We want a small folding camera quadcopter for people buying their first drone. It sells through our own web shop, so it travels by parcel and nobody shows the buyer how it works. It's a cheap product and every penny counts, but returns would eat the margin, so I'd rather lose a feature than ship something that breaks. Plan on 100,000 a year. The handset is a separate job; you only need to talk to it at 2.4 GHz.

It has to fold by hand, with nothing taken off, into a bag pocket of 170 x 115 x 70 mm. It mustn't flop open in the bag, fold up in the air, or switch itself on because something leans on the button. Keep it under 250 g ready to fly, because the rules get tougher above that. I want 15 minutes in the air on one battery, and at least one and a half times its weight in thrust so that a breeze doesn't carry it off. The owner swaps the battery without tools and charges it from an ordinary USB-C lead in under three hours.

The camera sends live 720p video and tilts from straight ahead to straight down from the handset. It should hold its place indoors and come home by itself if the signal drops outdoors. Beginners crash, so a broken propeller must be a five-minute job with a small screwdriver. In its carton, the aircraft has to survive a 1 m drop onto a hard floor.

The designer's answer:

## What the bag and the quarter hour demand

I set a mass target of 170 g, but the pieces add up to an estimated 194 g, so I size the rotors for 194 g. That is 1.9 N: 0.48 N a rotor in hover, and 0.71 N at the brief's thrust ratio. I design for 0.86 N.

One lithium polymer cell of 3.7 V and 1.8 Ah holds 6.7 Wh. Fifteen minutes at 24 W takes 6.0 Wh, so hover may draw about 6.5 A.

The bag decides the layout. Flight loads on the arms are small (0.86 N x 79 mm = 68 N mm at the hinge). Knocks and parcel drops decide their material.

## Folding four arms into 115 mm

Large, slow rotors save power, so I take propellers of 127 mm on arms of 79 mm, with 230 mm between opposite motors.

| Choice | Taken | Rejected, and why |
|---|---|---|
| Folded arms | Two levels, 21.6 mm apart, one over the other | Side by side at one level: another 19.5 mm pod on each side makes about 120 mm before blades, over 115 |
| Propellers | Two hinged blades each | Rigid: turned along the folded arm, it reaches 63 mm behind the front motor and 63 mm ahead of the rear one, and makes 222 mm, over 170 |
| Drive | Brushless motor, direct | Brushed motor with gears: cheaper, but brushes and teeth wear, and returns follow |
| Arm lock | Sprung cam at both stops | Tight hinge screw: its friction fades with use |

The rear arms fold forward first, then the front arms fold back over them, 110° each. A rear blade's top then lies about 0.9 mm under the front arm. Folded, with blades laid along the arms, the aircraft measures about 149 x 103 x 59 mm.

## Rotors at the end of one cell

At full thrust a rotor needs an estimated 8 mN m at 10,000 rpm. The 1304 motor turns 4500 rpm/V, so that speed takes 2.2 V. Winding, wires and bridge lose 0.9 V and the pack 0.54 V, which a cell at 3.7 V just covers. Below that, full thrust fades.

| Axis | Needs | Has |
|---|---|---|
| Rotor | 8 mN m | 10 mN m peak |
| Arm fold, held open | 10 mN m of rotor reaction | 75 to 100 mN m |
| Camera tilt | under 1 mN m | 10 mN m rated, 22 peak |

Each blade turns on its own 2.6 mm shoulder screw. Spin throws it straight, and it gives way when it hits something.

## Holding an arm open without a lock

At the front and again at the rear, one coil spring lies between the left and right acetal leaves and presses both outward with 17.5 N. Each leaf's nose rides a cam on the arm's eye. At either stop it bears on the cam's flank: 17.5 N x tan 40° x 7.0 mm is 0.1 N m, or 0.075 N m if no play is taken up. So the same part holds the arm in flight and in the bag. A greased O-ring, squeezed from 1.2 to 1.0 mm, presses each eye against its seat and takes up end play.

## A camera that looks down

A 2 g servo lies behind the head and turns it through gears of 24 and 30 teeth, so 90° of tilt takes 112.5° of servo. The gears' 0.12 mm of backlash lets the head move 0.9° (0.12 / 7.5 rad). I accept that, and leave out a stabilised mount for cost.

The camera module encodes 720p itself and gives off 0.6 W in a closed head. Two beads of gap filler lead the heat to the walls.

## A pack anyone can change

The cell, charger and protection live in one pack that slides in from the tail. A moulded latch 1.05 mm thick holds it, with 0.8 mm of hook. About 14 N on the thumb ridge frees it: 14 N x 5.9 mm on a section modulus of 2.2 mm³ gives 38 MPa at the root. The sleeve's collar stops the tab only at about 20 N and 55 MPa, around the yield of PC-ABS, so the tab's room there must shrink.

Two blades a pole carry 17.5 A at full thrust, 8.8 A each against a rating of 10 A. Foam pads on four sides hold the cell. The charger gives 1 A through USB-C.

## Pieces and their moulds

At 100,000 a year, moulds pay for themselves on every plastic piece.

| Pieces | Material | Process | What it asks |
|---|---|---|---|
| Hull, cover, belly, arm strips | ABS | Injection moulding | Walls mostly 1.0 to 1.3 mm; no slides in the hull |
| Arms, pack cap | PC-ABS | Injection moulding | Tougher for knocks and for the latch; one slide in the cap |
| Pack sleeve | ABS | Injection moulding | Taper along one long core; one slide |
| Blades | PA6-GF30 | Injection moulding | Shaped parting; tail no thinner than 0.7 mm before its bevel |
| Gears, detent leaves | Acetal | Injection moulding | Gates clear of teeth and nose |
| Camera head and bracket | Black ABS | Injection moulding | Parted on the pivot axes |
| Lamp lenses, power key | Clear PC | Injection moulding | Gates on hidden edges |
| Detent springs | Stainless 304 | Coiling | Closed ends |
| Four boards | FR4 | Etched, machine-placed | A notch in the flight board for the pack's leads |

Left and right arms need their own moulds, but one rear strip serves both sides. I buy motors, servo, cameras, satellite receiver, cell, connectors, foam, O-rings and screws.

## Wires through moving hinges

Three wires run inside each arm, pass round the hinge's sleeve and leave by a window 145° wide, so neither end of it reaches them over the 110° fold. A slack loop takes up the 7.5 mm that folding unwinds. At the rear they come up behind a fence that keeps them out of the pack's way. The camera's lead leaves through a hollow trunnion. Leads into the belly have enough loop to be plugged in with the shell 40 mm away.

The flight board floats on foam washers at about 75 Hz, below the rotors' 120 to 170 Hz. The satellite receiver sits in the nose, away from the heavy leads, and a downward camera watches the floor.

## Building it, and mending it

Motors and strips go on the arms first. The hull takes the rear arms, contact block and camera unit. It then lies on its back in a nest that holds both wings against the rear spring's 17.5 N, until the rear detent is in and the belly with its video board is screwed on. Front arms, front detent, receiver, lamps and flight board follow from above. Motor wires are soldered from above, the cover is screwed on from below, then come the blades and the pack. The owner changes a blade by taking out one screw.

## Check against the brief

| Target | Verdict |
|---|---|
| Folded 170 x 115 x 70 mm | Met: about 149 x 103 x 59 |
| Under 250 g | Met by estimate: 194 g, though over my own 170 |
| 15 minutes | Missed by estimate: at 194 g hover takes about 27 W (rotors 21.5, electronics 4, pack loss 1.5), so 6.8 Wh from a cell of 6.7. Mass must fall or the cell grow, before a flight test |
| Thrust 1.5 times weight | 3.44 N / 1.9 N = 1.8 by estimate, on a cell at 3.7 V or more; 1.5 needs about 3.3 V, so the flight home must start above that; to be tested |
| Arms stay open and shut | In the air, met on rotor torque: at least seven times its peak; shaken in a bag, to be tested |
| No switching on in the bag | Missed until it passes a trial in a packed bag: the key lies 0.3 mm inside the belly's face, which keeps flat objects off, but a narrow one can still press it. So switching on takes a short press and then, begun within 3 s, a second one of 2 s, which the key's lamp asks for; this sequence isn't in the model yet. An object that leans on the key presses it only once, but shaking might still make both presses; if it does, the key must lie deeper |
| Battery swap without tools | Met: 14 N of thumb frees the latch, and the pack slides out. The tab's room must still shrink, so that a harder push can't overbend it |
| USB-C charge under 3 hours | 1.8 h at 1 A plus the taper, a little over 2 h estimated; to be tested |
| 720p, tilt ahead to down | Tilt: 90°, if the bought servo turns 112.5°; live video to be tested |
| Holds place, comes home | Sensors fitted; to be tested in flight |
| Handset at 2.4 GHz | Radio fitted on the flight board; link to be tested |
| Propeller change | Met: one screw a blade. What a crash does to arms and legs is to be tested |
| 1 m carton drop | Not shown: the carton must be designed first, then tested |
| Nobody shows the buyer | Open: no marks yet for the folding order or the two hands of blade; these and a leaflet must be added, and tried on beginners |
| Cheap | Not costed |

Open before release:
- A 21 A peak puts 10.5 A on each contact blade, briefly over its rating. The maker must allow that, or the speed controllers must cap the current.
- The camera may run some 50 K above the air while the aircraft stands on the ground. Its maker's limit is still to be asked; it may have to idle until take-off.

Weak spots I accept:
- The blades' thick tails cost an estimated 7% more torque.
- The belly clears flat ground by 3 mm.
- Until the belly is on, the rear spring would spread the hull's open tail, so assembly depends on the nest that holds both sides.

design.py (build123d, millimetres) builds the pieces and their assembly, and ends with product, the parts list, where each made piece names the folder of its shop programs. Its other words: bodies: what moves as one, the first standing still; joins: how the copies of a body hold; joints: a tree, each at 0 in the pose drawn; after: joints that move first; holds_by: the pair that keeps a setting, or hand, or load; stops: copies that meet at the end of a range; couples: gears, screws, belts and cables; followers: pushed along until they touch; springs: their two ends; cables: drawn only; order: each copy with the way it comes from, and how far; show: about six seconds of the product at work; comes_out: pulls right out; bends: pressed aside as the other moves; limbs: a latch, tab or flap that bends as part of its piece; yearly: how many are made in a year; spec: the ratings, loads, sizes and flows of such a product; drives: what moves each axis; tools: tool points with their payload; balances: it walks, flies, swims or balances. Part 1 of 3:

FILE: design.py
"""Folding camera quadcopter: moulded shell, four folding arms, brushless rotors, tilting camera and a slide-in pack.

The nose points to -y. Left and right are the aircraft's own, so left is +x.
"""
import math
from functools import cache

from build123d import *


# Mouldings
WALL, THIN, DRAFT = 1.2, 1.0, 0.6  # hull walls, all other walls, least draft
LEAD_IN = 0.3
PLAY = 0.2  # on diameter, in moulded running fits

# Shell screws and their bosses
SCREW_D, SCREW_L = 1.7, 6
PILOT_D, PILOT_DEPTH, CLEAR_D = 1.35, 5.5, 1.9
BOSS_D, WELL_D, SPIGOT = 3.6, 3.6, 0.8  # a boss's tip enters the top of its screw well by SPIGOT

# Levels of the body
FLOOR, JOINT, SHELF, ROOF, SEAM, TOP = 3, 24.4, 36.5, 41.5, 46, 58
LEDGE, DECK = JOINT + WALL, SHELF + WALL

# Plan of the body: corners (x, y, radius) of the left half, from the nose
HALF, WAIST = 20.5, -9
TRUNK_WALL = 1.32  # in from the outline at the belly's seam; draft thins the wall toward the top
NOSE = [(12.4, -75.4, 8), (30.5, -57.3, 5), (32.5, -20, 2)]
CHIN = [(11, -70.4, 8), (29.5, -53.4, 5), (31.9, -20.2, 2)]  # the nose's underside
TAIL = [(HALF, 37, 30), (18.4, 50, 3), (9, 55, 15)]
WING = [(17.1, 25.2, 0), (28.6, 30.1, 4), (28.4, 38.5, 8), (25.3, 45.5, 12), (19.8, 54, 1), (17.1, 54, 0)]
WING_FOOT = [(17.5, 25.8, 0), (27.8, 30.6, 4), (27.6, 37, 8), (25, 41.5, 6), (21, 45.3, 1), (17.5, 45.3, 0)]
CROWN_ALONG, CROWN_Y = 420, 8  # the top's radius, and where it is highest
CROWN, CREASE_R = [(12, 0.4), (HALF, 2.1), (36, 6.7)], 20  # x and fall across it: a flat spine, and flanks that leave it at a crease
ROLL_OFF, ROLL_OFF_R = 41, 22  # the top rolls down to the tail
TAIL_FACET = ((18.4, 50, 50.2), 28, 35)  # the tail's corners are bevelled: a point, the bearing and the slope
COVER_DRAFT, COVER_EDGE, WING_EDGE, WING_BLEND = 3, 1.6, 1.2, 2
INTAKE_W, INTAKE_Z = 17, 43

# Hull, inside
BAY_FRONT, BAY_MOUTH, MOUTH_HALF = -17.3, 46, 17.1
TRUNK_FRONT, SEAM_SLANT = -21.5, 6
LEDGES, LEDGE_X = [(-2, 10), (17.1, BAY_MOUTH)], 9.7  # the pack slides on these; the roof is open above them
SKID_X, ROOF_SKID_X, BAY_PLAY = (11.5, 14), (7.9, 8.9), (0.1, 0.15, 0.2)  # skids and rails follow the pack's taper; play below, above and beside it
RAILS, RAIL_T, RAIL_H, RAIL_FLARE = [(-2, 3), (24.5, 43)], 1.25, 5.5, (1.35, 6)  # the front rail flares out toward the mouth
RAIL_TIES, CORBEL_FROM = (0, 29), 41.5  # ribs from rail to wall; the corbel backs the ledge as far as the mouth
WIRE_SLOT = (17.4, HALF - 1.6, 19.5, 23.2)  # x from, x to, y from, y to: a rear motor's wires come up through the ledge here
FENCE, FENCE_H = (18.2, 26), 11  # y from and to; the rear rail runs on as a fence round the slot, which keeps those wires out of the pack's way
LEAD_SLOT = (17, 13, -30)  # width, length, y
COVER_SCREWS = [(22, -46, SHELF, 44.5), (5.5, 40.5, ROOF, 48.5)]  # x, y, the well's mouth and top
GNSS_W, GNSS_H, GNSS_Y = 15, 6, -60.5  # the satellite receiver lies in the nose, far from the heavy leads
BELLY_SCREWS = [(12.5, -30, SHELF, 22), (11.7, 39, JOINT, 18.5)]  # x, y, the boss's root and tip

# Belly
BELLY_NOSE, BELLY_DRAFT, BELLY_EDGE = [(14.7, -38.4, 5), (HALF + 0.2, -30, 8)], 1, 2
CHINE, CHINE_LEAN = 13, 12  # below it the sides lean in
WING_T, WING_BOTTOM, FOOT = 2.2, 4.5, (21.5, 40)
VENTS, VENT_X, VENT_L, VENT_W = (-15.5, -12, -8.5, -5, 10.5, 14, 17.5), 7.5, 10, 1.6
AIR_SLOT = (8, 12, 20.5)  # x from, x to, sill; the camera's leads come in here
KEY_Y, KEY_D, KEY_PLAY, SWITCH_TRAVEL = 26, 7, 0.25, 0.25
KEY_TRAVEL = KEY_PLAY + SWITCH_TRAVEL  # pressed home, the key lies flush with its dish, which then takes the finger
DISH_D, DISH_DEPTH = (13, 10), 0.8  # the key stays 0.3 inside the belly's face, so that a palm or bag can't press it
KEY_Z = FLOOR + THIN + DISH_DEPTH
SCOOP_R, SCOOP_Y, SCOOP_Z = 7.3, 49.9, 14.5  # room for a fingertip under the pack's latch; above SCOOP_Z it closes at 45 degrees
FLOW_Y, FLOW_W, FLOW_H, FLOW_LENS = 3, 8.5, 6, 5.5

# Arms: the origin lies on the beam's middle line, abreast of the hinge, in its top face
FRONT_HINGE, REAR_HINGE = (25.5, -28), (23, 34)
SWEEP, FOLD = 23, 110
ARM_L, ARM_W, ARM_H, ARM_TOP, ARM_WALL, ARM_DRAFT, ARM_EDGE = 79, 8.5, 8, 1.4, 1.1, 1, 0.8
FRONT_ARM_Z, REAR_ARM_Z = SEAM - 0.1, JOINT - 0.1  # each eye runs on a raised seat of the shell above it
EYE_R, POST_D, SLEEVE_D = 5.6, 4.2, 6.5
EYE_Y = EYE_R - ARM_W / 2  # the eye is flush with the beam's outer side
POD_R, POD_FLOOR, CUP_DEPTH = 9.75, 1.9, 4.2
FRONT_SEAT, REAR_SEAT = -1.4, -3  # the motors' mounting faces
NECK = [(ARM_L - 14, ARM_W / 2, 10), (ARM_L - 7, 6.2, 0)]
STRIP_FROM, STRIP_T, STRIP_SCREWS, STRIP_WELL = 19, 1.3, (26, 62), 1.4
LEG_TURN, LEG_W, LEG_TOP, LEG_TIP = -18.5, 7.5, (8.3, 19.6), (12.6, 18.2, 4.6)  # from the rotor's axis: inner end, outer end, width
LEG_H = FRONT_ARM_Z - ARM_H - STRIP_T
LUG_AT, LUG_W, LUG_T, EAR_TOP = 21.5, 5, 2.2, -2  # a screw on each side of a leg holds it: one in a lug beyond it
POD_SCREW = (5.7, -60)  # and one in the pod: radius and angle

# Hinges and their detents. A screw ties each post to the shells above and below its eye
POST_TIP_D = POST_D - 2 * ARM_H * math.tan(math.radians(DRAFT))
RING_BORE, RING_CORD, RING_ROOM = 4, 1.2, 1  # a greased O-ring, squeezed by a sixth, presses the eye up on its seat with 15 N
FRONT_STEP, FRONT_POST_TIP, REAR_SILL = DECK + 1.5, 44.5, REAR_ARM_Z - ARM_H - 0.2  # the rings lie on the step and the sill
HINGE_SCREW_L, STOP_FROM, STOP_PEG_D = 12, 4, 2  # the front screw; how far out along the arm a stop begins, clear of the cam
BUTTRESS, BUTTRESS_H = [(-1, -3.7, 0), (24, -3.7, 0), (24, -3.3, 0), (10, -0.3, 8), (-1, 0.6, 0)], 6.9  # it leads the stop's force from the arm's wall to its sleeve
GATE_PAD, GATE_PAD_D, SCAR_ROOM = (STRIP_FROM + 3.5, -2.4), 2.2, 0.5  # the melt enters at the buttress's end, where a pocket in the strip takes the gate's scar
# At each stop the cam's flank is drawn into the leaf's nose, so that it still presses once the play of eye, leaf and stop is taken up
CAM_R, CAM_LEAD, NOSE_R, NOSE_AT = 6.6, 13, 1.2, 6.85
LEAF_L, LEAF_SPAN, LEAF_H, LEAF_T = 18, 16, 4.5, 0.9  # the leaf only guides its nose: it lies straight at both stops
LEAF_PLAY, STEM_D, STEM_L = (0.3, 0.2), 2.2, 13.5  # behind and before its ends; its stem guides the spring
# One steel spring lies between the left and the right leaf. Its 17.5 N hold each arm on its stop with 0.1 N m, ten times a rotor's peak torque
SPRING_D, SPRING_WIRE, SPRING_COILS, SPRING_FREE = 4.2, 0.7, {"front": 21, "rear": 18}, {"front": 43, "rear": 37}
SPRING_L = {end: 2 * (x - NOSE_AT - LEAF_T) for end, (x, _) in (("front", FRONT_HINGE), ("rear", REAR_HINGE))}
FRONT_LEAF_Z, REAR_LEAF_Z = FRONT_ARM_Z - 0.2 - LEAF_H, JOINT - LEAF_H  # their lower edges
WIRE_WINDOW = (-12, 133, 3)  # degrees from the leaf's nose, height: it is wider than the fold, so neither end meets the wires

# Motor 1304, 4500 rpm/V
BELL_D, MOTOR_H, MOTOR_PCD, MOTOR_SCREW_D, MOTOR_SCREW_L = 16.8, 11.5, 9, 1.6, 4
BASE_D, BASE_H, TUBE_D, TUBE_H, MOTOR_SPIGOT = 15, 2.2, 5.2, 8.4, 5
STATOR_D, STATOR_Z, STATOR_H, SLOTS, POLES = 13.4, 3.9, 4, 9, 12
SHAFT_D, BEARING_D, BEARING_H, BEARING_Z = 1.5, 4, 2, (0.6, 6.4)
RING_Z, RING_T, MAGNET_T, CAP_Z = 3, 0.5, 1, 9.3

# Blades: radius, leading and trailing edge from the middle line, greatest thickness, heights of these edges
PIVOT_R, ROOT_D, ROOT_H = 4.8, 6.2, 2.8
SHOULDER_D, BLADE_HEAD_D, BLADE_HEAD_H, BLADE_SCREW_D, BLADE_SCREW_L = 2.6, 4, 0.9, 2, 2
BLADE = [
    (1.5, 2.2, 2.2, 1.9, 1.2, 1.2),
    (6, 3.5, 4.2, 1.7, 1.9, 0.8),
    (12, 5.4, 6.1, 1.5, 2.4, 0.3),
    (19, 6.4, 7.4, 1.4, 2.5, -1.7),
    (27, 6.8, 8.2, 1.3, 2.4, -1.9),
    (36, 6.5, 7.9, 1.2, 2.1, -1.1),
    (45, 5.5, 6.6, 1.1, 1.8, -0.4),
    (52, 4.5, 5.0, 1.1, 1.5, 0.0),
    (56.5, 3.7, 3.8, 1.0, 1.3, 0.3),
    (58.5, 2.4, 3.0, 1.0, 1.1, 0.4),
]
BLADE_SWING, BLADE_STOWED = (-133, 128), 15  # from straight out until it meets the other blade; off the folded arm
CAMBER = 0.035  # as a share of the chord
BLADE_TAIL, BLADE_BEVEL, BLADE_EDGE = 0.7, 0.4, 0.3  # the nose is round; the tail tapers as far as filled nylon fills, and is then bevelled to its edge

# Camera unit, about its tilt axis
TILT_Y, TILT_Z, TILT = -61, 23, 90
HEAD_W, HEAD_H, HEAD_L, BEZEL_D, BEZEL_H = 20, 15, 11, 12, 1.5
HEAD_PEGS, PEG_D = [(x, y) for x in (-7.4, 7.4) for y in (-4.9, 4.9)], 1.6
TRUNNION_D, HUB_D, STUB = 6, 5, 3.4
MODULE_W, HOLDER_W, BARREL_D, WINDOW_D, WINDOW_T = 11, 8.5, 7, 9, 0.5
MODULE_Z, ENCODER_W, ENCODER_Z = (1, 1.8), 6, 0.1  # the two faces of the module's board, and the chip on its back
FILLER_Y = 2  # two beads of gap filler lead the module's heat into the head's walls; they begin so far from the axis, and the lead runs between them
CHEEK_R, CHEEK_X, CAN_R, CAN_X, BOX_Y = 9.5, (HEAD_W / 2 + 0.3, 16.5), 8, 21.4, (8.2, 21.5)
BRACKET_SCREWS, BRACKET_MOUNT, BRACKET_PEG = [(18.3, 0), (-18.3, 0), (-10.3, 13)], (12.4, 17.4), (5, 15)
MODULE, GEAR_TEETH, PINION_TEETH, GEAR_X, GEAR_W, BACKLASH = 0.5, 30, 24, 12.2, 2.5, 0.12
SERVO_Y = MODULE * (GEAR_TEETH + PINION_TEETH) / 2
SERVO_X, SERVO_W, SERVO_H, SPLINE_D, SPLINE_FLAT = (-6, 7.8), 8.2, 16.2, 3, 1.1
SPLINE_Z, HORN_SCREW_D, HORN_SCREW_L, HORN_SEAT = (-1.5, 0.3), 1.4, 4, 1.4  # from the pinion's inner face

# Nose lamps, in the middle of the nose's slanted faces
LAMP_AT = ((NOSE[0][0] + NOSE[1][0]) / 2, (NOSE[0][1] + NOSE[1][1]) / 2)
LAMP_TURN = math.degrees(math.atan2(NOSE[1][1] - NOSE[0][1], NOSE[1][0] - NOSE[0][0]))
LAMP_W, LAMP_SILL, LENS_W, LENS_H, LENS_BACK, LED_D, LED_SOCKET = 13, 41.5, 15.4, 5.4, 4.4, 3, 4.4

# Pack: z runs from the bay's mouth toward the nose, y up
PACK_W, PACK_H, PACK_L, PACK_R = 32.2, 15.5, 63, 1.6
PACK_Z = LEDGE + 0.2 + PACK_H / 2
CAP_W, CAP_L, CAP_DROP, CAP_R, COLLAR = 33.5, 11, 4.5, 45, 2.2
BLOCK_W, BLOCK_DROP = 20, 6.5
TAB_W, TAB_T, TAB_ROOT, TAB_TIP, HOOK_AT, HOOK, RIDGE_AT = 12, 1.05, -9.5, 3.4, 1.4, 0.9, -3.6
LATCH = math.degrees((HOOK + 0.25) / (HOOK_AT - TAB_ROOT))  # how far the tab bends until the collar stops it
TAB_Y = -PACK_H / 2 - BLOCK_DROP
CAP_SCREW, CAP_SCREW_D, CAP_SCREW_L = (12.3, -PACK_H / 2 - CAP_DROP / 2), 1.4, 5
PACK_GATE_Y = CAP_SCREW[1] - 0.2  # cap and sleeve are gated low on the side, where the belly's cheek leaves the scars room
PACK_SLOT, PACK_LAMPS, PACK_LAMP_D = (14, 3), [(-1.7, 10.5), (1.7, 10.5)], 1.6
CELL, CELL_Z = (28, 10, 52), -1.2  # the sleeve leaves it a tenth of its thickness to swell
FOAM_T, FOAM_ROOM = 2, 1.5  # it lies between foam pads
END_PAD, FACE_PAD = (25, 5.4, 1.45), (16, 18, 25.5)  # width, height and y; width, length and z
CELL_RIBS, CAP_RIBS = [(2.5, 2.7), (8, -1.2), (11.5, -1.2)], [(3, -1.2), (10.5, -1.2)]  # behind the end pads: x and lower edge
USB_C = (9.3, 3.7)  # mouth for a USB-C receptacle
CONTACTS, CONTACT_T, CONTACT_H, CONTACT_SCREW, CONTACT_TAIL = (-4.5, -1.5, 1.5, 4.5), 0.6, 2.4, (9.5, -20.1), (3, -25.3)

# Boards: width, y from, y to, thickness
FLIGHT_BOARD, FLIGHT_Z, FLIGHT_SCREWS = (30, -43, 37, 1), 48, [(11.5, -33), (7, 33.5)]
FLIGHT_NOTCH = (4, -36.5)  # half width and end of the notch in which the pack's leads come up
# It floats between soft foam washers, on step screws that seat on their bosses: 2.3 N/mm in all, so 75 Hz against the rotors' 120 to 170
DAMPER_D, DAMPER_T, DAMPER_ROOM, STEP_D, STEP_THREAD = 4.8, 2.5, 1.7, 2.5, 4.5
FLIGHT_BOSS, STEP_H = FLIGHT_Z - DAMPER_ROOM, FLIGHT_BOARD[3] + 2 * DAMPER_ROOM
VIDEO_BOARD, VIDEO_Z, VIDEO_SCREWS = (28, -25, 33, 1), 10.4, [(10.5, -21.5), (10.5, 29.5)]
PACK_BOARD_T, PACK_BOARD_Y = 0.8, -5.65  # both lie under the cell, one at each end
GUARD_BOARD, CHARGER_BOARD = (26, -61.7, -36, PACK_BOARD_T), (29.4, -15, 9.4, PACK_BOARD_T)  # the wider one stops on the rails that guide the other
GROOVE_LEAD = 0.4  # the protection board finds its grooves unseen, at the sleeve's far end
CHARGER_TAIL, CHARGE_PADS = (5.5, 2.3), (10, -38.2, -12.8)  # its rear corners are cut back to suit the cap; x, and y on each board
CELL_Y = PACK_BOARD_Y + PACK_BOARD_T
BOARD_R, BOARD_HOLE = 2, 2
PHASE_X, PHASE_Y = 13.3, {"front": (-26.6, -22.9, -19.2), "rear": (19.2, 22.9, 26.6)}  # where the motor wires are soldered, from above
POWER_PAD, AERIAL_PAD, CELL_PADS = (2, -32.5), (13.3, -1), [(0.9, -52.4), (10, -52.4)]  # the cell's plus, then its minus
FLIGHT_SOCKETS = {"link": (9.5, -39.9), "satellite": (-9.5, -39.9), "lamps": (-9.5, -39.9)}  # JST SH, 1 mm pitch, mouths forward; the lamps' hangs under the board
VIDEO_SOCKETS = {"link": (4.5, -13), "camera": (-7, -13), "servo": (-3, -20.5)}  # JST SH, mouths up
WIFI_AT, AERIAL_AT = (0, 14.5), (-10, 18)  # the module; y and z of its aerial on the left wall


# Features that all mouldings share

def both(corners):
    """The left half's corners, and the right half's."""
    return [*corners, *[(-x, *rest) for x, *rest in reversed(corners)]]


def plan(corners, inset=0):
    """A face within corners (x, y, radius), drawn in all round by inset."""
    if inset:
        points = [Vector(x, y) for x, y, _ in corners]
        inward = [Vector(0, 0, 1).cross((b - a).normalized()) for a, b in zip(points, points[1:] + points[:1])]
        moved = [p + (m + n) * (inset / (1 + m.dot(n))) for p, m, n in zip(points, inward[-1:] + inward, inward)]
        corners = [(p.X, p.Y, r and max(r - inset * math.copysign(1, m.cross(n).Z), 0.3)) for p, m, n, (_, _, r) in zip(moved, inward[-1:] + inward, inward, corners)]
    with BuildSketch() as sketch:
        Polygon(*[c[:2] for c in corners], align=None)
        for x, y, radius in corners:
            if radius:
                fillet(sketch.vertices().sort_by_distance((x, y, 0))[0], radius)
    return sketch.sketch


def oblong(x0, x1, y0, y1, radius=0):
    return plan([(x0, y0, radius), (x1, y0, radius), (x1, y1, radius), (x0, y1, radius)])


def stadium(x0, x1, width):
    with BuildSketch() as sketch:
        with Locations(((x0 + x1) / 2, 0)):
            SlotOverall(x1 - x0, width)
    return sketch.sketch


def drafted(face, wide, narrow, draft=DRAFT):
    """A solid that has the face's size at height wide, and draws in toward height narrow."""
    with BuildPart() as solid:
        extrude(face, amount=abs(narrow - wide), taper=draft)
    return solid.part.moved(Location((0, 0, wide))) if narrow > wide else solid.part.mirror(Plane.XY.offset(wide / 2))


def blend(lower, z0, upper, z1):
    """Straight walls from one face to another."""
    with BuildPart() as solid:
        loft([lower.moved(Location((0, 0, z0))).face(), upper.moved(Location((0, 0, z1))).face()], ruled=True)
    return solid.part


def rib(x0, x1, y0, y1, root, tip):
    return drafted(oblong(*sorted((x0, x1)), y0, y1), root, tip)


def web(start, end, root, tip, beyond=0):
    """A rib from one point of the plan to another, or so far beyond it; it is a thin wall thick at its tip."""
    run = Vector(end) - Vector(start)
    half = THIN / 2 + abs(tip - root) * math.tan(math.radians(DRAFT))
    return rib(0, run.length + beyond, -half, half, root, tip).moved(Location(start, math.degrees(math.atan2(run.Y, run.X))))


def slab(x0, x1, y0, y1, z0, z1):
    return Solid.make_box(x1 - x0, y1 - y0, z1 - z0, Plane((x0, y0, z0)))


def rod(d, z0, z1, at=(0, 0), d1=None):
    """An upright cylinder, or a cone that ends in d1."""
    base = Plane((*at, z0), z_dir=(0, 0, z1 - z0))
    return Solid.make_cone(d / 2, d1 / 2, abs(z1 - z0), base) if d1 else Solid.make_cylinder(d / 2, abs(z1 - z0), base)


def peg(d, root, tip, at=(0, 0), draft=DRAFT):
    """A drafted pin that is d across at its tip."""
    return rod(d + 2 * abs(tip - root) * math.tan(math.radians(draft)), root, tip, at, d)


def axle(d, x0, x1, y=0, z=0):
    return Solid.make_cylinder(d / 2, x1 - x0, Plane((x0, y, z), z_dir=(1, 0, 0)))


def across(face, x0, x1):
    """A side view (y, z) drawn out along x."""
    return Solid.extrude((Plane.YZ.offset(x0) * face).face(), (x1 - x0, 0, 0))


def pilot(mouth, way, at=(0, 0), d=PILOT_D, depth=PILOT_DEPTH, lead=LEAD_IN):
    """The drafted hole for a thread-forming screw, d across half way down, with its lead-in; way is +1 upward."""
    bottom = d - depth * math.tan(math.radians(DRAFT))
    return [peg(bottom, mouth, mouth + way * depth, at), rod(d + 2 * lead, mouth, mouth + way * lead, at, bottom)]


def well(mouth, top, at, socket=0):
    """What is cored out of a screw well that opens downward: room for head and driver, the screw's hole, and a socket for the boss."""
    return [peg(WELL_D, mouth, top - WALL, at), rod(CLEAR_D, mouth, top, at), *([rod(BOSS_D + PLAY, top, top + socket, at)] if socket else [])]


def well_wall(root, top, at):
    return peg(WELL_D + 2 * THIN + PLAY, root, top, at)


# Top cover

def crown(lower=0):
    """All that lies under the top's surface, or under one that is so much lower."""
    along, roll = CROWN_ALONG - lower, ROLL_OFF_R - lower
    hub = Vector(0, CROWN_Y, TOP - CROWN_ALONG)
    turn = math.degrees(math.asin((ROLL_OFF - CROWN_Y) / CROWN_ALONG))
    out = Vector(0, math.sin(math.radians(turn)), math.cos(math.radians(turn)))
    (crease, flank, rim), depth = [(x, -fall) for x, fall in CROWN], roll - 2
    with BuildSketch(Plane(hub + out * along, x_dir=(1, 0, 0), z_dir=Vector(1, 0, 0).cross(out))) as section:
        with BuildLine():
            mirror([ThreePointArc(crease, flank, rim), Polyline(rim, (rim[0], -depth), (0, -depth))], about=Plane.YZ)
            ThreePointArc((-crease[0], crease[1]), (0, 0), crease)
        make_face()
        fillet([v for v in section.vertices() if 0 < abs(v.X) < flank[0]], CREASE_R)
    with BuildPart() as solid:
        revolve(section.sketch, Axis(hub, (1, 0, 0)), 18)
        revolve(section.sketch, Axis(hub + out * (along - roll), (-1, 0, 0)), 110)
    return solid.part


def cover_plan(inset=0):
    return plan(both([*NOSE, (HALF, WAIST, 2), *TAIL]), inset)


def cover_body(wall=0):
    """The cover as one solid, or the room under it."""
    with BuildPart() as solid:
        add(drafted(cover_plan(wall), SEAM, TOP + 0.5, COVER_DRAFT))
        add(crown(wall), mode=Mode.INTERSECT)
        skirt = [f for f in solid.faces() if abs(f.normal_at().Z) < 0.2]
        fillet([e for f in skirt for e in f.edges() if e.bounding_box().min.Z > SEAM + 0.1], COVER_EDGE - wall)
        (x, y, z), bearing, slope = TAIL_FACET
        for side in (1, -1):
            normal = Vector(0, 0, 1).rotate(Axis.Y, side * slope).rotate(Axis.Z, side * bearing)
            split(bisect_by=Plane((side * x, y, z), z_dir=normal).offset(-wall), keep=Keep.BOTTOM)
    return solid.part


LAMP = Location((*LAMP_AT, 0), LAMP_TURN)  # x along the face, y inward


@cache
def make_top_cover():
    with BuildPart() as fittings:
        for x, y, _, tip in COVER_SCREWS:
            add(peg(BOSS_D, TOP, tip, (x, y)))
        for y in (4, 32):  # tongues that stand inside the hull's wall
            add(rib(HALF - 2.8, HALF - 1.35, y - 0.6, y + 0.6, TOP, SEAM - 1.5))
            add(rib(HALF - 2, HALF - 0.8, y - 0.5, y + 0.5, TOP - 2, SEAM + 0.1))
        add(rib(-0.6, 0.6, 0.9, LENS_BACK + 0.5, TOP - 5, SEAM + 0.1).moved(LAMP * Location((4.5, 0, 0))))  # holds the lens down

        # the upper end of the front post, and its webs: the eye runs on them, and the inner one holds the detent leaf down
        (x, y), leaf_x = FRONT_HINGE, FRONT_HINGE[0] - NOSE_AT - LEAF_T
        add(peg(POST_TIP_D, TOP, FRONT_POST_TIP, FRONT_HINGE))
        add([web((leaf_x, y), (x + 8, y), TOP, FRONT_ARM_Z), web(COVER_SCREWS[0][:2], FRONT_HINGE, TOP, FRONT_ARM_Z, 14)])
        add(crown(THIN / 2), mode=Mode.INTERSECT)
        add(drafted(cover_plan(THIN / 2), SEAM - 3, TOP, COVER_DRAFT), mode=Mode.INTERSECT)
    with BuildPart() as cover:
        add(cover_body())
        add(cover_body(THIN), mode=Mode.SUBTRACT)
        add(fittings.part)
        add(fittings.part.mirror(Plane.YZ))
        for x, y, *_, tip in both([*COVER_SCREWS, (*FRONT_HINGE, FRONT_POST_TIP)]):
            add(pilot(tip, 1, (x, y), depth=6.6), mode=Mode.SUBTRACT)
    return cover.part


# Hull

def nose_body(wall=0, bottom=SHELF):
    share = (bottom - SHELF) / (SEAM - SHELF)
    chin = [(a + (x - a) * share, b + (y - b) * share, r) for (a, b, r), (x, y, _) in zip(CHIN, NOSE)]
    return blend(plan(both([*chin, (HALF - 0.3, WAIST, 0)]), wall), bottom, plan(both([*NOSE, (HALF - 0.2, WAIST, 0)]), wall), SEAM)


def trunk_plan(inset=0, y0=TRUNK_FRONT, y1=60, x0=-HALF):
    """The trunk's outline at the belly's seam, or a part of it."""
    with BuildSketch() as sketch:
        add(plan(both([(HALF, TRUNK_FRONT - 10, 0), *TAIL]), inset))
        add(oblong(x0, HALF + 1, y0, y1), mode=Mode.INTERSECT)
    return sketch.sketch


def under_seam(x0, x1):
    """All below the seam between hull and belly, which rises at the waist to the nose's underside."""
    return across(plan([(-80, -5, 0), (70, -5, 0), (70, JOINT, 0), (WAIST + SEAM_SLANT, JOINT, 0), (WAIST, SHELF, 0), (-80, SHELF, 0)]), x0, x1)


def bay():
    """The room that the pack slides into, and its mouth."""
    return [drafted(trunk_plan(1.55, BAY_FRONT, BAY_MOUTH), JOINT, ROOF), rib(-MOUTH_HALF, MOUTH_HALF, BAY_MOUTH - 2, 62, JOINT, ROOF)]


def roof_windows():
    """The openings over the left ledges, through which the mould forms them."""
    return [drafted(trunk_plan(TRUNK_WALL, y0 - 0.3, y1 + 0.3, LEDGE_X - 0.3), SEAM, LEDGE) for y0, y1 in LEDGES]


def wing():
    """The hull's shoulder over a rear hinge. Its edge is rounded, and it blends into the trunk's wall."""
    with BuildPart() as cove:
        add([drafted(trunk_plan(0.05), JOINT, ROOF), slab(-2 * HALF, 2 * HALF, TRUNK_FRONT, 70, JOINT, JOINT + WING_T)])
        foot = cove.faces().filter_by(Plane.XY).filter_by_position(Axis.Z, JOINT + 1, JOINT + WING_T + 0.1).edges()
        fillet([e for e in foot if 0 < e.center().X < HALF and WAIST < e.center().Y < 60], WING_BLEND)
        add(drafted(trunk_plan(WALL / 2), JOINT, ROOF), mode=Mode.SUBTRACT)
        add(drafted(plan(WING, WING_EDGE + 0.1), JOINT + THIN, JOINT + WING_T + WING_BLEND + 0.2, 10), mode=Mode.INTERSECT)
    with BuildPart() as shoulder:
        extrude(plan(WING).moved(Location((0, 0, JOINT))), amount=WING_T)
        fillet([e for e in shoulder.faces().sort_by(Axis.Z)[-1].edges() if e.center().X > HALF and e.center().Y < WING[-1][1] - 0.1], WING_EDGE)
        add(cove.part)
    return shoulder.part


def arm_side(hinge, turn, out=(0, 30), behind=0.02):
    """Points behind the flush side of an open left arm, so far out from its hinge; turn is -1 at the front."""
    along = Vector(1, 0).rotate(Axis.Z, turn * SWEEP)
    start = Vector(hinge) + along.rotate(Axis.Z, turn * 90) * (EYE_R + behind)
    return [tuple(start + along * length) for length in out]


STOP_PEG = arm_side(REAR_HINGE, 1, [STOP_FROM + 0.7], 1.7)[0][:2]  # it ties the top of the rear arm's stop to the hull's wing


def front_arm_slot():
    """Its front edge is the open arm's stop."""
    root, tip = arm_side(FRONT_HINGE, -1)
    grow = (SEAM + 1 - DECK) * math.tan(math.radians(DRAFT))
    return drafted(plan([root, tip, (tip[0], 0, 0), (0, 0, 0), (0, root[1], 0)], -grow), SEAM + 1, DECK)


def nose_notches():
    """The left lamp's window and the air intake."""
    return [rib(-LAMP_W / 2, LAMP_W / 2, -1, LENS_BACK, SEAM, LAMP_SILL).moved(LAMP), slab(-INTAKE_W / 2, INTAKE_W / 2, NOSE[0][1] - 1, NOSE[0][1] + 4, INTAKE_Z, SEAM)]


def detent_jambs(hinge, root, tip):
    """The two jambs in which a detent leaf stands, and its slot."""
    (x, y), way = hinge, math.copysign(1, tip - root)
    back, front = x - NOSE_AT - LEAF_T - LEAF_PLAY[0], x - NOSE_AT + LEAF_PLAY[1]
    jambs = [rib(back - 1.1, front + 1.1, y0, y0 + 2.2, root, tip) for y0 in (y + LEAF_SPAN / 2, y - LEAF_SPAN / 2 - 2.2)]
    return jambs, slab(back, front, y - (LEAF_L + PLAY) / 2, y + (LEAF_L + PLAY) / 2, *sorted((tip - way * LEAF_H, tip + way)))


def post(hinge, root, tip):
    short = tip - math.copysign(0.2, tip - root)
    return [peg(POST_TIP_D, root, short, hinge), rod(POST_TIP_D, short, tip, hinge, POST_TIP_D - 0.3)]


def pack_guides():
    """Skids on the left ledges and under the roof, and the rails beside the pack: they lead its nose to the blades within 0.3."""
    taper = lambda y: (BAY_MOUTH - y) * math.tan(math.radians(DRAFT))
    low, high, side = (lambda y: PACK_Z - PACK_H / 2 - BAY_PLAY[0] + taper(y)), (lambda y: PACK_Z + PACK_H / 2 + BAY_PLAY[1] - taper(y)), (lambda y: PACK_W / 2 + BAY_PLAY[2] - taper(y))
    skids = [across(plan([(y0, LEDGE, 0), (y1, LEDGE, 0), (y1 - 3, low(y1 - 3), 0), (y0, low(y0), 0)]), *SKID_X) for y0, y1 in LEDGES]
    skids.append(across(plan([(BAY_FRONT, high(BAY_FRONT), 0), (BAY_MOUTH - 3, high(BAY_MOUTH - 3), 0), (BAY_MOUTH, ROOF, 0), (BAY_FRONT, ROOF, 0)]), *ROOF_SKID_X))
    front, rear = ([(side(y), y) for y in ends] for ends in RAILS)
    front.append((front[-1][0] + RAIL_FLARE[0], front[-1][1] + RAIL_FLARE[1]))
    rails = [drafted(plan([*[(x + RAIL_T, y, 0) for x, y in face], *[(x, y, 0) for x, y in reversed(face)]]), LEDGE, LEDGE + RAIL_H) for face in (front, rear)]
    ties = [rib(x + RAIL_T / 2, HALF - 1.2, y - RAIL_T / 2, y + RAIL_T / 2, LEDGE, LEDGE + RAIL_H) for x, y in (*[(side(y), y) for y in RAIL_TIES], (front[-1][0], front[-1][1] - RAIL_T / 2 - 0.05))]
    (x0, y0), (x1, y1) = [(side(y), y) for y in FENCE]
    fence = plan([(x0, y0, 0), (HALF - 1, y0, 0), (HALF - 1, y0 + RAIL_T, 0), (side(y0 + RAIL_T) + RAIL_T, y0 + RAIL_T, 0), (x1 + RAIL_T, y1, 0), (x1, y1, 0)])
    return [*skids, *rails, *ties, drafted(fence, LEDGE, LEDGE + FENCE_H), rib(side(BAY_MOUTH), HALF - 2.1, CORBEL_FROM, BAY_MOUTH, LEDGE, PACK_Z)]


@cache
def make_hull():
    with BuildPart() as nose_room:
        add(nose_body(WALL + 0.1, DECK))
        for x0 in (LAMP_W / 2, -LAMP_W / 2 - 2.5):  # jambs of the lens
            add(rib(x0, x0 + 2.5, 0.5, LENS_BACK + 1.2, DECK, SEAM).moved(LAMP), mode=Mode.SUBTRACT)
    with BuildPart() as stop_web:  # it ties the front arm's stop to the cover's screw
        inner, middle, outer = arm_side(FRONT_HINGE, -1, (STOP_FROM, STOP_FROM + 1.2, 12), 0.8)
        add([web(inner, outer, DECK, FRONT_ARM_Z - 0.6), web(middle, (*COVER_SCREWS[0][:2], 0), DECK, FRONT_ARM_Z - 0.6)])
        add(nose_body(WALL / 2), mode=Mode.INTERSECT)
    with BuildPart() as trunk:
        add(drafted(trunk_plan(), JOINT, SEAM))
        add(under_seam(-30, 30), mode=Mode.SUBTRACT)
        add(drafted(trunk_plan(TRUNK_WALL, TRUNK_FRONT - 1), SEAM, ROOF + WALL), mode=Mode.SUBTRACT)
        add(drafted(trunk_plan(TRUNK_WALL, TRUNK_FRONT - 1, BAY_FRONT - WALL), SEAM, DECK), mode=Mode.SUBTRACT)
    with BuildPart() as hull:
        add(nose_body())
        add([nose_room.part, front_arm_slot(), *nose_notches()], mode=Mode.SUBTRACT)
        add(slab(-(LENS_W + PLAY) / 2, (LENS_W + PLAY) / 2, LENS_BACK - WALL - 0.15, LENS_BACK, SEAM - LENS_H, SEAM).moved(LAMP), mode=Mode.SUBTRACT)
        add(trunk.part)
        add(bay(), mode=Mode.SUBTRACT)

        # wing over the rear hinge; ledges and guides of the pack
        add(wing())
        for y0, y1 in LEDGES:
            extrude(trunk_plan(0.6, y0, y1, LEDGE_X).moved(Location((0, 0, JOINT))), amount=WALL)
        add(roof_windows(), mode=Mode.SUBTRACT)
        add(slab(*WIRE_SLOT, JOINT, LEDGE), mode=Mode.SUBTRACT)
        add(pack_guides())

        # hinges, and the pad that a folded front arm meets
        pad_y = FRONT_HINGE[1] + 14
        pad_x = FRONT_HINGE[0] - (ARM_W / 2 - EYE_Y) + 14 * math.tan(math.radians(90 + SWEEP - FOLD)) - 0.03
        add(rib(HALF - 1, pad_x, pad_y - 0.6, pad_y + 0.6, DECK, SEAM - 2))
        add([rod(SLEEVE_D, DECK, FRONT_STEP, FRONT_HINGE), *post(FRONT_HINGE, FRONT_STEP, FRONT_POST_TIP)])
        add([rod(WELL_D, SHELF, FRONT_STEP - WALL, FRONT_HINGE), peg(CLEAR_D, FRONT_POST_TIP, FRONT_STEP - WALL, FRONT_HINGE)], mode=Mode.SUBTRACT)
        add([rod(2 * EYE_R - 1, JOINT, REAR_ARM_Z, REAR_HINGE), *post(REAR_HINGE, JOINT, REAR_SILL - SPIGOT)])
        add([*pilot(REAR_SILL - SPIGOT, 1, REAR_HINGE, depth=8), rod(STOP_PEG_D + PLAY, JOINT, JOINT + THIN + 0.1, STOP_PEG)], mode=Mode.SUBTRACT)
        for jambs, slot in (detent_jambs(FRONT_HINGE, DECK, FRONT_LEAF_Z + LEAF_H), detent_jambs(REAR_HINGE, JOINT, REAR_LEAF_Z)):
            add(jambs)
            add(slot, mode=Mode.SUBTRACT)
        add(stop_web.part)

        # screw wells, bosses and ways for the leads
        for x, y, mouth, top in COVER_SCREWS:
            add(well_wall(mouth + WALL, top + SPIGOT, (x, y)))
            add(well(mouth, top, (x, y), SPIGOT), mode=Mode.SUBTRACT)
        for x, y, root, tip in BELLY_SCREWS:
            add(peg(BOSS_D, root, tip, (x, y)))
            add(pilot(tip, 1, (x, y)), mode=Mode.SUBTRACT)
        for at, root in zip(FLIGHT_SCREWS, (DECK, ROOF + WALL)):
            add(peg(DAMPER_D - 0.5, root, FLIGHT_BOSS, at))
            add(pilot(FLIGHT_BOSS, -1, at, lead=LEAD_IN / 2), mode=Mode.SUBTRACT)
        add(peg(BOSS_D, DECK, ROOF + WALL, CONTACT_SCREW))
        add(pilot(SHELF, 1, CONTACT_SCREW, depth=5.2), mode=Mode.SUBTRACT)
        for (x, y), d in ((BRACKET_MOUNT, CLEAR_D), (BRACKET_PEG, PEG_D + PLAY)):
            add(rod(d, SHELF, DECK, (x, y + TILT_Y)), mode=Mode.SUBTRACT)
        fence = (GNSS_W + 2 * PLAY) / 2  # it locates the satellite receiver
        add([rib(fence, fence + 1.1, GNSS_Y - 5, GNSS_Y + 5, DECK, DECK + 1.2), rib(3.5, 7, GNSS_Y + fence, GNSS_Y + fence + 1.1, DECK, DECK + 1.2)])
        with BuildSketch(Plane.XY.offset(SHELF)):
            with Locations((0, LEAD_SLOT[2])):
                RectangleRounded(*LEAD_SLOT[:2], 2)
        extrude(amount=WALL, mode=Mode.SUBTRACT)
        with BuildSketch(Plane.XY.offset(ROOF)):  # air holes over the pack
            with Locations((0, 7)), GridLocations(9, 11, 2, 4):
                Circle(2.75)
        extrude(amount=WALL, mode=Mode.SUBTRACT)

        split(bisect_by=Plane.YZ, keep=Keep.TOP)
        mirror(about=Plane.YZ)
    return hull.part


# Belly shell

def belly_body(wall=0):
    """The left half's tub and wing as one solid, or the room in them."""
    outline = both([*BELLY_NOSE, (HALF + 0.2, BAY_MOUTH + 0.2, 5)])
    with BuildPart() as tub:
        add(drafted(plan(outline, wall), SHELF, CHINE, BELLY_DRAFT))
        add(drafted(plan(outline, wall + (SHELF - CHINE) * math.tan(math.radians(BELLY_DRAFT))), CHINE, FLOOR + wall, CHINE_LEAN))
        fillet(tub.faces().sort_by(Axis.Z)[0].edges(), BELLY_EDGE - wall)
        add(rod(DISH_D[0] + wall, FLOOR + wall, FLOOR + wall + DISH_DEPTH, (0, KEY_Y), DISH_D[1] + wall), mode=Mode.SUBTRACT)
        radius, knee = SCOOP_R + wall, SCOOP_Z + wall * math.tan(math.radians(22.5))
        scoop = [peg(2 * radius, 0, knee, (0, SCOOP_Y), BELLY_DRAFT), rod(2 * radius, knee, knee + radius - 2, (0, SCOOP_Y), 4)]
        add(scoop, mode=Mode.SUBTRACT)
    with BuildPart() as solid:
        add(tub.part)
        add(blend(plan(WING_FOOT, wall), WING_BOTTOM + wall, plan(WING, wall), JOINT))
        if wall:
            add(blend(oblong(14, HALF, 27.9, 42.4), WING_BOTTOM + wall, oblong(14, HALF, 27.2, 44.4), JOINT))
    return solid.part


def belly_notches():
    """Cut from above: the rear arm's way, whose two ends are its stops; the latch's notch; the air slot."""
    root, tip = arm_side(REAR_HINGE, 1)
    grow = (JOINT - REAR_SILL) * math.tan(math.radians(DRAFT))
    front = REAR_HINGE[1] - 8
    way = plan([(HALF - 3, front, 0), (tip[0], front, 0), tip, root, (HALF - 3, root[1], 0)], -grow)
    sill = PACK_Z + TAB_Y - 0.1
    latch = plan([(BAY_MOUTH - 3, sill, 0), (BAY_MOUTH - 0.55, sill, 0), (BAY_MOUTH + 1, sill - 1.2, 0), (BAY_MOUTH + 1, JOINT, 0), (BAY_MOUTH - 3, JOINT, 0)])  # its sill has a lead-in
    return [
        drafted(way, JOINT, REAR_SILL),
        across(latch, -TAB_W, TAB_W) & rib(-TAB_W / 2 - 0.5, TAB_W / 2 + 0.5, BAY_MOUTH - 4, BAY_MOUTH + 2, JOINT, sill - 2),
        rib(*AIR_SLOT[:2], BELLY_NOSE[0][1] - 1, BELLY_NOSE[0][1] + 3, SHELF, AIR_SLOT[2]),
    ]


def hinge_well(more=0):
    """The well of the rear hinge's screw, which is cored out as far as the wing's wall."""
    return drafted(stadium(-1.9 - more, 3.4 + more, 3.8 + 2 * more).moved(Location(REAR_HINGE)), WING_BOTTOM, REAR_SILL - SPIGOT - WALL)


@cache
def make_belly_shell():
    floor = FLOOR + THIN
    with BuildPart() as tongue:  # it stands inside the hull's wall
        add([rib(HALF - 3.35, HALF - 1.45, 14.1, 15.9, FLOOR, JOINT + 1.5), rib(HALF - 2.2, HALF, 14.25, 15.75, FLOOR, JOINT - 0.1)])
        add(belly_body(THIN / 2), mode=Mode.INTERSECT)
    with BuildPart() as tower:  # it carries the rear post's tip; behind it a block backs the open arm's stop
        screw = Vector(BELLY_SCREWS[1][:2])
        add(drafted(stadium(-SLEEVE_D / 2, 10, SLEEVE_D + 0.2).moved(Location(REAR_HINGE)), FLOOR, REAR_SILL))
        add(web(screw, REAR_HINGE, FLOOR, REAR_SILL))
        add(drafted(plan([*arm_side(REAR_HINGE, 1, (STOP_FROM - 0.4, 12), -0.1), *arm_side(REAR_HINGE, 1, (12, STOP_FROM - 0.4), 3.4)]), FLOOR, JOINT))
        add(web(screw, screw + (Vector(REAR_HINGE) - screw).normalized() * 4.8, FLOOR, REAR_LEAF_Z - 0.2))  # keeps the detent leaf in
        add(belly_body(THIN / 2), mode=Mode.INTERSECT)
    with BuildPart() as belly:
        add(belly_body())
        add(peg(2.6, WING_BOTTOM, 0, FOOT, 8))
        add(belly_body(THIN), mode=Mode.SUBTRACT)
        add(under_seam(-40, 40), mode=Mode.INTERSECT)
        add(belly_notches(), mode=Mode.SUBTRACT)
        add([tongue.part, tower.part, rod(STOP_PEG_D, JOINT, JOINT + THIN, STOP_PEG)])
        add([hinge_well(), rod(CLEAR_D, WING_BOTTOM, REAR_SILL, REAR_HINGE), rod(POST_TIP_D + 0.15, REAR_SILL - SPIGOT, REAR_SILL, REAR_HINGE)], mode=Mode.SUBTRACT)
        for x, y, _, top in BELLY_SCREWS:
            add(well_wall(floor, top + SPIGOT, (x, y)))
            add(well(FLOOR, top, (x, y), 2 * SPIGOT), mode=Mode.SUBTRACT)
        for at in VIDEO_SCREWS:
            add(peg(BOSS_D, floor, VIDEO_Z, at))
            add(pilot(VIDEO_Z, -1, at, depth=6), mode=Mode.SUBTRACT)
        with BuildSketch(Plane.XY.offset(floor)):  # shade round the downward camera
            with Locations((0, FLOW_Y)):
                Rectangle(FLOW_W + 0.6 + 2 * WALL, FLOW_W + 0.6 + 2 * WALL)
                Rectangle(FLOW_W + 0.6, FLOW_W + 0.6, mode=Mode.SUBTRACT)
        extrude(amount=2.5)
        with BuildSketch(Plane.XY.offset(FLOOR)):
            with Locations(*[(VENT_X, y) for y in VENTS]):
                SlotOverall(VENT_L, VENT_W)
            with Locations((0, FLOW_Y)):
                Circle(FLOW_LENS / 2 + 0.3)
            with Locations((0, KEY_Y)):
                Circle(KEY_D / 2 + 0.15)
            with Locations(COVER_SCREWS[1][:2]):  # with the pack out, a driver reaches the cover's rear screw through this
                Circle(WELL_D / 2)
        extrude(amount=THIN + DISH_DEPTH, mode=Mode.SUBTRACT)
        split(bisect_by=Plane.YZ, keep=Keep.TOP)
        mirror(about=Plane.YZ)
    return belly.part


@cache
def make_lamp_lens():
    """z points into the body; the lamp is glued into the socket on its back."""
    window = SEAM - LAMP_SILL
    with BuildPart() as lens:
        add(slab(-LENS_W / 2, LENS_W / 2, -LENS_H / 2, LENS_H / 2, -WALL, 0))
        with BuildSketch(Plane.XY.offset(-WALL)):
            with Locations((0, (LENS_H - window) / 2)):
                RectangleRounded(LAMP_W - 0.4, window - PLAY, 0.8)
        extrude(amount=-1)
        add(peg(LENS_H - 0.1, 0, LED_SOCKET))
        add([rod(LED_D + 0.12, 0, LED_SOCKET), rod(LED_D + 0.35, LED_SOCKET, LED_SOCKET - 0.2, d1=LED_D)], mode=Mode.SUBTRACT)
    return lens.part


@cache
def make_power_key():  # clear, so that the status lamp shows through it
    with BuildPart() as key:
        add(rod(KEY_D, -THIN - KEY_TRAVEL, 0))
        chamfer(key.edges().sort_by(Axis.Z)[0], LEAD_IN)
        add(rod(KEY_D + 2 * WALL, 0, WALL))
        add(rod(KEY_D - 2 * WALL, 0, WALL), mode=Mode.SUBTRACT)
        add(rod(2, 0, VIDEO_Z - SWITCH_H - KEY_PLAY - KEY_Z))
    return key.part


# Arms. The plain hand is the left front's and the right rear's: it folds anticlockwise.

EYE, POD = (0, EYE_Y), (ARM_L, 0)
LEG = Location((*POD, 0), LEG_TURN)
LUG, POD_BOSS = (tuple(Vector(POD) + Vector(radius, 0).rotate(Axis.Z, angle))[:2] for radius, angle in ((LUG_AT, LEG_TURN), POD_SCREW))


def strip_wells(front):
    return [*[(x, 0) for x in STRIP_SCREWS], *([POD_BOSS] if front else [])]


def beam_plan(start, eye=False):
    side = [(start, ARM_W / 2, 0), *NECK]
    with BuildSketch() as sketch:
        add(plan([*[(x, -y, r) for x, y, r in side], *reversed(side)]))
        if eye:
            with Locations(EYE):
                Circle(EYE_R)
            fillet(sketch.vertices().sort_by_distance((EYE_R, ARM_W / 2, 0))[0], 3.5)
    return sketch.sketch


def ear_plan(inset=0):
    """What carries a leg, beyond the pod."""
    return stadium(0, LEG_TOP[1] + 0.4 - inset, LEG_W + 0.8 - 2 * inset).moved(LEG)


def lug_plan():
    return stadium(LEG_TOP[1] - LUG_W, LUG_AT + LUG_W / 2, LUG_W).moved(LEG)


def channel():
    """It runs from the eye into the motor's cup."""
    with BuildPart() as room:
        add(drafted(oblong(2, ARM_L - 6.5, ARM_WALL - ARM_W / 2, ARM_W / 2 - ARM_WALL), -ARM_H, -ARM_TOP, ARM_DRAFT))
        fillet(room.faces().sort_by(Axis.Z)[-1].edges().filter_by(Axis.X), THIN / 3)
    return room.part


def eye_bore(front):
    """It follows the draft of its post, which stands up at the front and hangs at the rear."""
    return peg(POST_TIP_D + PLAY, -ARM_H, 0, EYE) if front else peg(POST_TIP_D + PLAY, 0, -ARM_H, EYE)


def wire_window(more=0):
    """The cut in the eye's skirt through which the motor's wires leave."""
    first, last = 180 + SWEEP - WIRE_WINDOW[0] + more, 180 + SWEEP - WIRE_WINDOW[1] - more
    with BuildPart() as window:
        with BuildSketch(Plane((*EYE, -ARM_H), x_dir=Vector(1, 0).rotate(Axis.Z, last), z_dir=Vector(0, -1).rotate(Axis.Z, last))):
            add(oblong(EYE_R - 1.5, CAM_R + 1, 0, WIRE_WINDOW[2]))
        revolve(axis=Axis((*EYE, 0), (0, 0, 1)), revolution_arc=first - last)
    return window.part


def sleeve_end(front):
    """The eye's sleeve stands on the hinge's ring."""
    return RING_ROOM + (FRONT_STEP - FRONT_ARM_Z if front else REAR_SILL - REAR_ARM_Z)

def arm(front):
    seat = FRONT_SEAT if front else REAR_SEAT
    with BuildSketch() as cam:  # the detent leaf rides on it between the two stops
        with BuildLine() as path:
            CenterArc(EYE, CAM_R - NOSE_R, 180 + SWEEP - FOLD + CAM_LEAD, FOLD - 2 * CAM_LEAD)
        SlotArc(path.edge(), 2 * NOSE_R)
    with BuildPart() as part:
        add(drafted(beam_plan(0, eye=True), -ARM_H, 0, ARM_DRAFT))
        fillet(part.faces().sort_by(Axis.Z)[-1].edges(), ARM_EDGE)
        add(drafted(cam.sketch, -ARM_H, 0))
        add(rod(2 * POD_R, -ARM_H, seat + CUP_DEPTH, POD, 2 * POD_R - 0.2))
        if front:
            with BuildPart(mode=Mode.ADD) as ear:
                add(drafted(ear_plan(), -ARM_H, EAR_TOP, 3))
                fillet(ear.faces().sort_by(Axis.Z)[-1].edges(), 1.5)
            with BuildPart(mode=Mode.ADD) as lug:
                add(drafted(lug_plan(), -ARM_H, EAR_TOP - 0.05, 3))
                fillet(lug.faces().sort_by(Axis.Z)[-1].edges(), ARM_EDGE)

        # hollow from below
        add(channel(), mode=Mode.SUBTRACT)
        add(rod(2 * (EYE_R - THIN), -ARM_H, -ARM_TOP, EYE, 2 * (EYE_R - THIN) - 0.2), mode=Mode.SUBTRACT)
        add(peg(2 * (POD_R - THIN) - 0.2, -ARM_H, seat - POD_FLOOR, POD), mode=Mode.SUBTRACT)
        if front:
            add(drafted(stadium(POD_R + 0.2, LEG_TOP[1] - 0.6, LEG_W - 1.2).moved(LEG), -ARM_H, -3.2, 3), mode=Mode.SUBTRACT)
            add(pilot(-ARM_H, 1, LUG, depth=4.8), mode=Mode.SUBTRACT)
        add([peg(2 * (POD_R - THIN) - 0.3, seat + CUP_DEPTH, seat, POD), wire_window()], mode=Mode.SUBTRACT)
        add(peg(SLEEVE_D, -THIN, sleeve_end(front), EYE))
        add([drafted(plan(BUTTRESS), -THIN, -BUTTRESS_H), peg(GATE_PAD_D, -THIN, -ARM_H, GATE_PAD)])
        add(rod(SLEEVE_D + 0.4, -ARM_H, sleeve_end(front), EYE), mode=Mode.SUBTRACT)
        add([eye_bore(front), rod(POST_D + PLAY + 0.4, 0, -LEAD_IN, EYE, POST_D)], mode=Mode.SUBTRACT)
        for at in strip_wells(front):
            add(peg(BOSS_D - 0.3, seat - POD_FLOOR if at == POD_BOSS else -THIN, -ARM_H + STRIP_WELL, at))
            add(pilot(-ARM_H + STRIP_WELL, 1, at), mode=Mode.SUBTRACT)
        with BuildSketch(Plane((*POD, seat))):
            Circle((MOTOR_SPIGOT + PLAY) / 2)
            with PolarLocations(MOTOR_PCD / 2, 3):
                Circle(MOTOR_SCREW_D / 2 + 0.1)
        extrude(amount=-POD_FLOOR, mode=Mode.SUBTRACT)
    return part.part


@cache
def make_left_front_arm():
    return arm(front=True)


@cache
def make_right_front_arm():
    return mirror(make_left_front_arm(), about=Plane.XZ)


@cache
def make_right_rear_arm():
    return arm(front=False)


@cache
def make_left_rear_arm():
    return mirror(make_right_rear_arm(), about=Plane.XZ)


def leg_body(wall=0):
    """A leg as one solid, or the room in it, which opens upward through the strip."""
    top, tip = stadium(LEG_TOP[0] + wall, LEG_TOP[1] - wall, LEG_W - 2 * wall), stadium(LEG_TIP[0] + wall, LEG_TIP[1] - wall, LEG_TIP[2] - 2 * wall)
    with BuildPart() as leg:
        add(blend(tip, -STRIP_T - LEG_H + 1.5 * wall, top, 0 if wall else -STRIP_T / 2))
        if not wall:
            fillet(leg.faces().sort_by(Axis.Z)[0].edges(), 1.2)
    return leg.part.moved(LEG)


def scar_pockets(front):
    """Under the arm's gate; the rear strip serves both hands, so it has two."""
    return [rod(GATE_PAD_D - 2 * PLAY, -SCAR_ROOM, 0, (GATE_PAD[0], hand * GATE_PAD[1]), GATE_PAD_D + 2 * PLAY) for hand in ((1,) if front else (1, -1))]


def strip(front):
    """Closes an arm from below; z = 0 is the face that lies on the arm."""
    with BuildPart() as part:
        with BuildSketch():
            add(beam_plan(STRIP_FROM))
            with Locations(POD):
                Circle(POD_R)
            if front:
                add(ear_plan())
        extrude(amount=-STRIP_T)
        chamfer(part.faces().sort_by(Axis.Z)[0].edges(), 0.35)
        if front:
            add([leg_body(), drafted(lug_plan(), 0, -LUG_T, 3)])
            add([leg_body(THIN), rod(CLEAR_D, -LUG_T, 0, LUG)], mode=Mode.SUBTRACT)

        # tongue in the arm's root, ring in the pod and screw wells
        inner = ARM_W / 2 - ARM_WALL - 0.1
        add(slab(EYE_R + 1.5, STRIP_FROM + 2, -inner, inner, 0, THIN))
        add(rod(2 * (POD_R - THIN) - 0.35, 0, 1.2, POD))
        add(rod(2 * (POD_R - 2 * THIN) - 0.35, 0, 1.2, POD), mode=Mode.SUBTRACT)
        for at in strip_wells(front):
            add(rod(WELL_D + 2 * THIN, 0, STRIP_WELL, at))
            add(well(-STRIP_T, STRIP_WELL, at), mode=Mode.SUBTRACT)
        add(scar_pockets(front), mode=Mode.SUBTRACT)
    return part.part


@cache
def make_left_leg_strip():
    return strip(front=True)


@cache
def make_right_leg_strip():
    return mirror(make_left_leg_strip(), about=Plane.XZ)


@cache
def make_rear_strip():
    return strip(front=False)


@cache
def make_detent_leaf():
    """It lies along x with its nose up, on z = 0; the spring sits round the stem on its back."""
    with BuildPart() as leaf:
        with BuildSketch(Plane.XZ):
            Circle(NOSE_R)
            Rectangle(LEAF_L, LEAF_L, align=(Align.CENTER, Align.MAX), mode=Mode.SUBTRACT)
            Rectangle(LEAF_L, LEAF_T, align=(Align.CENTER, Align.MAX))
        extrude(amount=LEAF_H / 2, both=True)
        add(peg(STEM_D, -LEAF_T, -LEAF_T - STEM_L))
        chamfer(leaf.edges().sort_by(Axis.Z)[0], LEAD_IN)
    return leaf.part


def detent_spring(end):
    with BuildPart() as spring:
        add(rod(SPRING_D, 0, SPRING_L[end]))
        add(rod(SPRING_D - 2 * SPRING_WIRE, 0, SPRING_L[end]), mode=Mode.SUBTRACT)
    return spring.part


@cache
def make_front_detent_spring():
    return detent_spring("front")


@cache
def make_rear_detent_spring():
    return detent_spring("rear")


# Blades

def on_camber(nose, tail, share):
    """The point (y, z) of a section's middle line at that share of its chord."""
    return nose + (tail - nose) * share + Vector(0, 4 * CAMBER * (tail.X - nose.X) * share * (1 - share))


def half_thickness(thick, share):
    """The NACA four-digit aerofoil, opened to the tail's thickness."""
    form = 0.2969 * share**0.5 - 0.126 * share - 0.3516 * share**2 + 0.2843 * share**3 - 0.1036 * share**4
    return 5 * (thick - BLADE_TAIL / 3) * form + share * BLADE_TAIL / 2


@cache
def make_clockwise_blade():
    """It points along x from its pivot, and lies on the bell at z = 0."""
    steps = [k / 6 for k in range(-6, 7)]  # from the tail along the underside, round the nose and back over the top
    with BuildPart() as blade:
        for radius, lead, trail, thick, z_lead, z_trail in BLADE:
            nose, tail = Vector(-lead, z_lead), Vector(trail, z_trail)
            body = 1 - BLADE_BEVEL / (lead + trail)
            skin = [on_camber(nose, tail, body * s * s) + Vector(0, math.copysign(half_thickness(thick, s * s), s)) for s in steps]
            with BuildSketch(Plane.YZ.offset(radius)):
                with BuildLine():
                    add(Edge.make_spline(skin, parameters=steps))
                    Polyline(skin[-1], tail + (0, BLADE_EDGE / 2), tail - (0, BLADE_EDGE / 2), skin[0])
                make_face()
        loft()
        add(rod(ROOT_D, 0, ROOT_H))
        add([rod(SHOULDER_D + PLAY, 0, ROOT_H), rod(BLADE_HEAD_D + PLAY, ROOT_H - BLADE_HEAD_H - 0.15, ROOT_H)], mode=Mode.SUBTRACT)
    return blade.part


@cache
def make_anticlockwise_blade():
    return mirror(make_clockwise_blade(), about=Plane.XZ)


# Motor, bought as a unit: its mounting face lies on z = 0, its wires leave toward -x

@cache
def make_motor_base():
    with BuildPart() as base:
        with BuildSketch():
            Circle(BASE_D / 2)
            with PolarLocations(BASE_D / 2, 3, 60):
                Circle(3.3, mode=Mode.SUBTRACT)
            with PolarLocations(MOTOR_PCD / 2, 3):
                Circle(MOTOR_SCREW_D / 2, mode=Mode.SUBTRACT)
        extrude(amount=BASE_H)
        add([rod(TUBE_D, 0, TUBE_H), rod(MOTOR_SPIGOT, -0.8, 0)])
        add([rod(3, 0, TUBE_H), rod(BEARING_D, -0.8, BEARING_Z[0] + BEARING_H), rod(BEARING_D, BEARING_Z[1], TUBE_H)], mode=Mode.SUBTRACT)
    return base.part


@cache
def make_motor_bearing():
    with BuildPart() as bearing:
        add(rod(BEARING_D, 0, BEARING_H))
        add(rod(SHAFT_D + 0.02, 0, BEARING_H), mode=Mode.SUBTRACT)
        for z in (0, BEARING_H - 0.15):  # the shields lie below the rings' faces
            with BuildSketch(Plane.XY.offset(z)):
                Circle(1.65)
                Circle(1.1, mode=Mode.SUBTRACT)
            extrude(amount=0.15, mode=Mode.SUBTRACT)
    return bearing.part


@cache
def make_motor_stator():
    with BuildPart() as stator:
        with BuildSketch(Plane.XY.offset(STATOR_Z)):
            Circle(STATOR_D / 2)
            Circle(STATOR_D / 2 - 0.6, mode=Mode.SUBTRACT)
            with PolarLocations(STATOR_D / 2, SLOTS, 180 / SLOTS):
                Rectangle(2, 1.1, mode=Mode.SUBTRACT)
            with PolarLocations(4.6, SLOTS):
                Rectangle(3.4, 1.2)
            Circle(3.3)
            Circle(TUBE_D / 2, mode=Mode.SUBTRACT)
        extrude(amount=STATOR_H)
    return stator.part


@cache
def make_motor_winding():
    with BuildPart() as winding:
        with BuildSketch(Plane.XZ):
            add(oblong(3.3, STATOR_D / 2 - 0.7, STATOR_Z - 1.1, STATOR_Z + STATOR_H + 1.1, 0.8))
        revolve(axis=Axis.Z)
        with BuildSketch(Plane.XY.offset(STATOR_Z - 0.6)):
            with PolarLocations(5, SLOTS, 180 / SLOTS):
                Rectangle(4, 0.4)
        extrude(amount=STATOR_H + 2, mode=Mode.SUBTRACT)
        with BuildSketch(Plane.XY.offset(STATOR_Z)):
            with PolarLocations(4.6, SLOTS):
                Rectangle(3.4, 1.2)
        extrude(amount=STATOR_H, mode=Mode.SUBTRACT)
    return winding.part


@cache
def make_motor_ring():
    with BuildPart() as ring:
        add(rod(BELL_D, RING_Z, CAP_Z))
        add(rod(BELL_D - 2 * RING_T, RING_Z, CAP_Z), mode=Mode.SUBTRACT)
    return ring.part


@cache
def make_motor_magnets():
    outer = BELL_D / 2 - RING_T
    with BuildPart() as magnets:
        with BuildSketch(Plane.XY.offset(STATOR_Z - 0.3)):
            Circle(outer)
            Circle(outer - MAGNET_T, mode=Mode.SUBTRACT)
            with PolarLocations(outer - MAGNET_T, POLES):
                Rectangle(1.6 * MAGNET_T, 0.7, mode=Mode.SUBTRACT)
        extrude(amount=STATOR_H + 0.6)
    return magnets.part
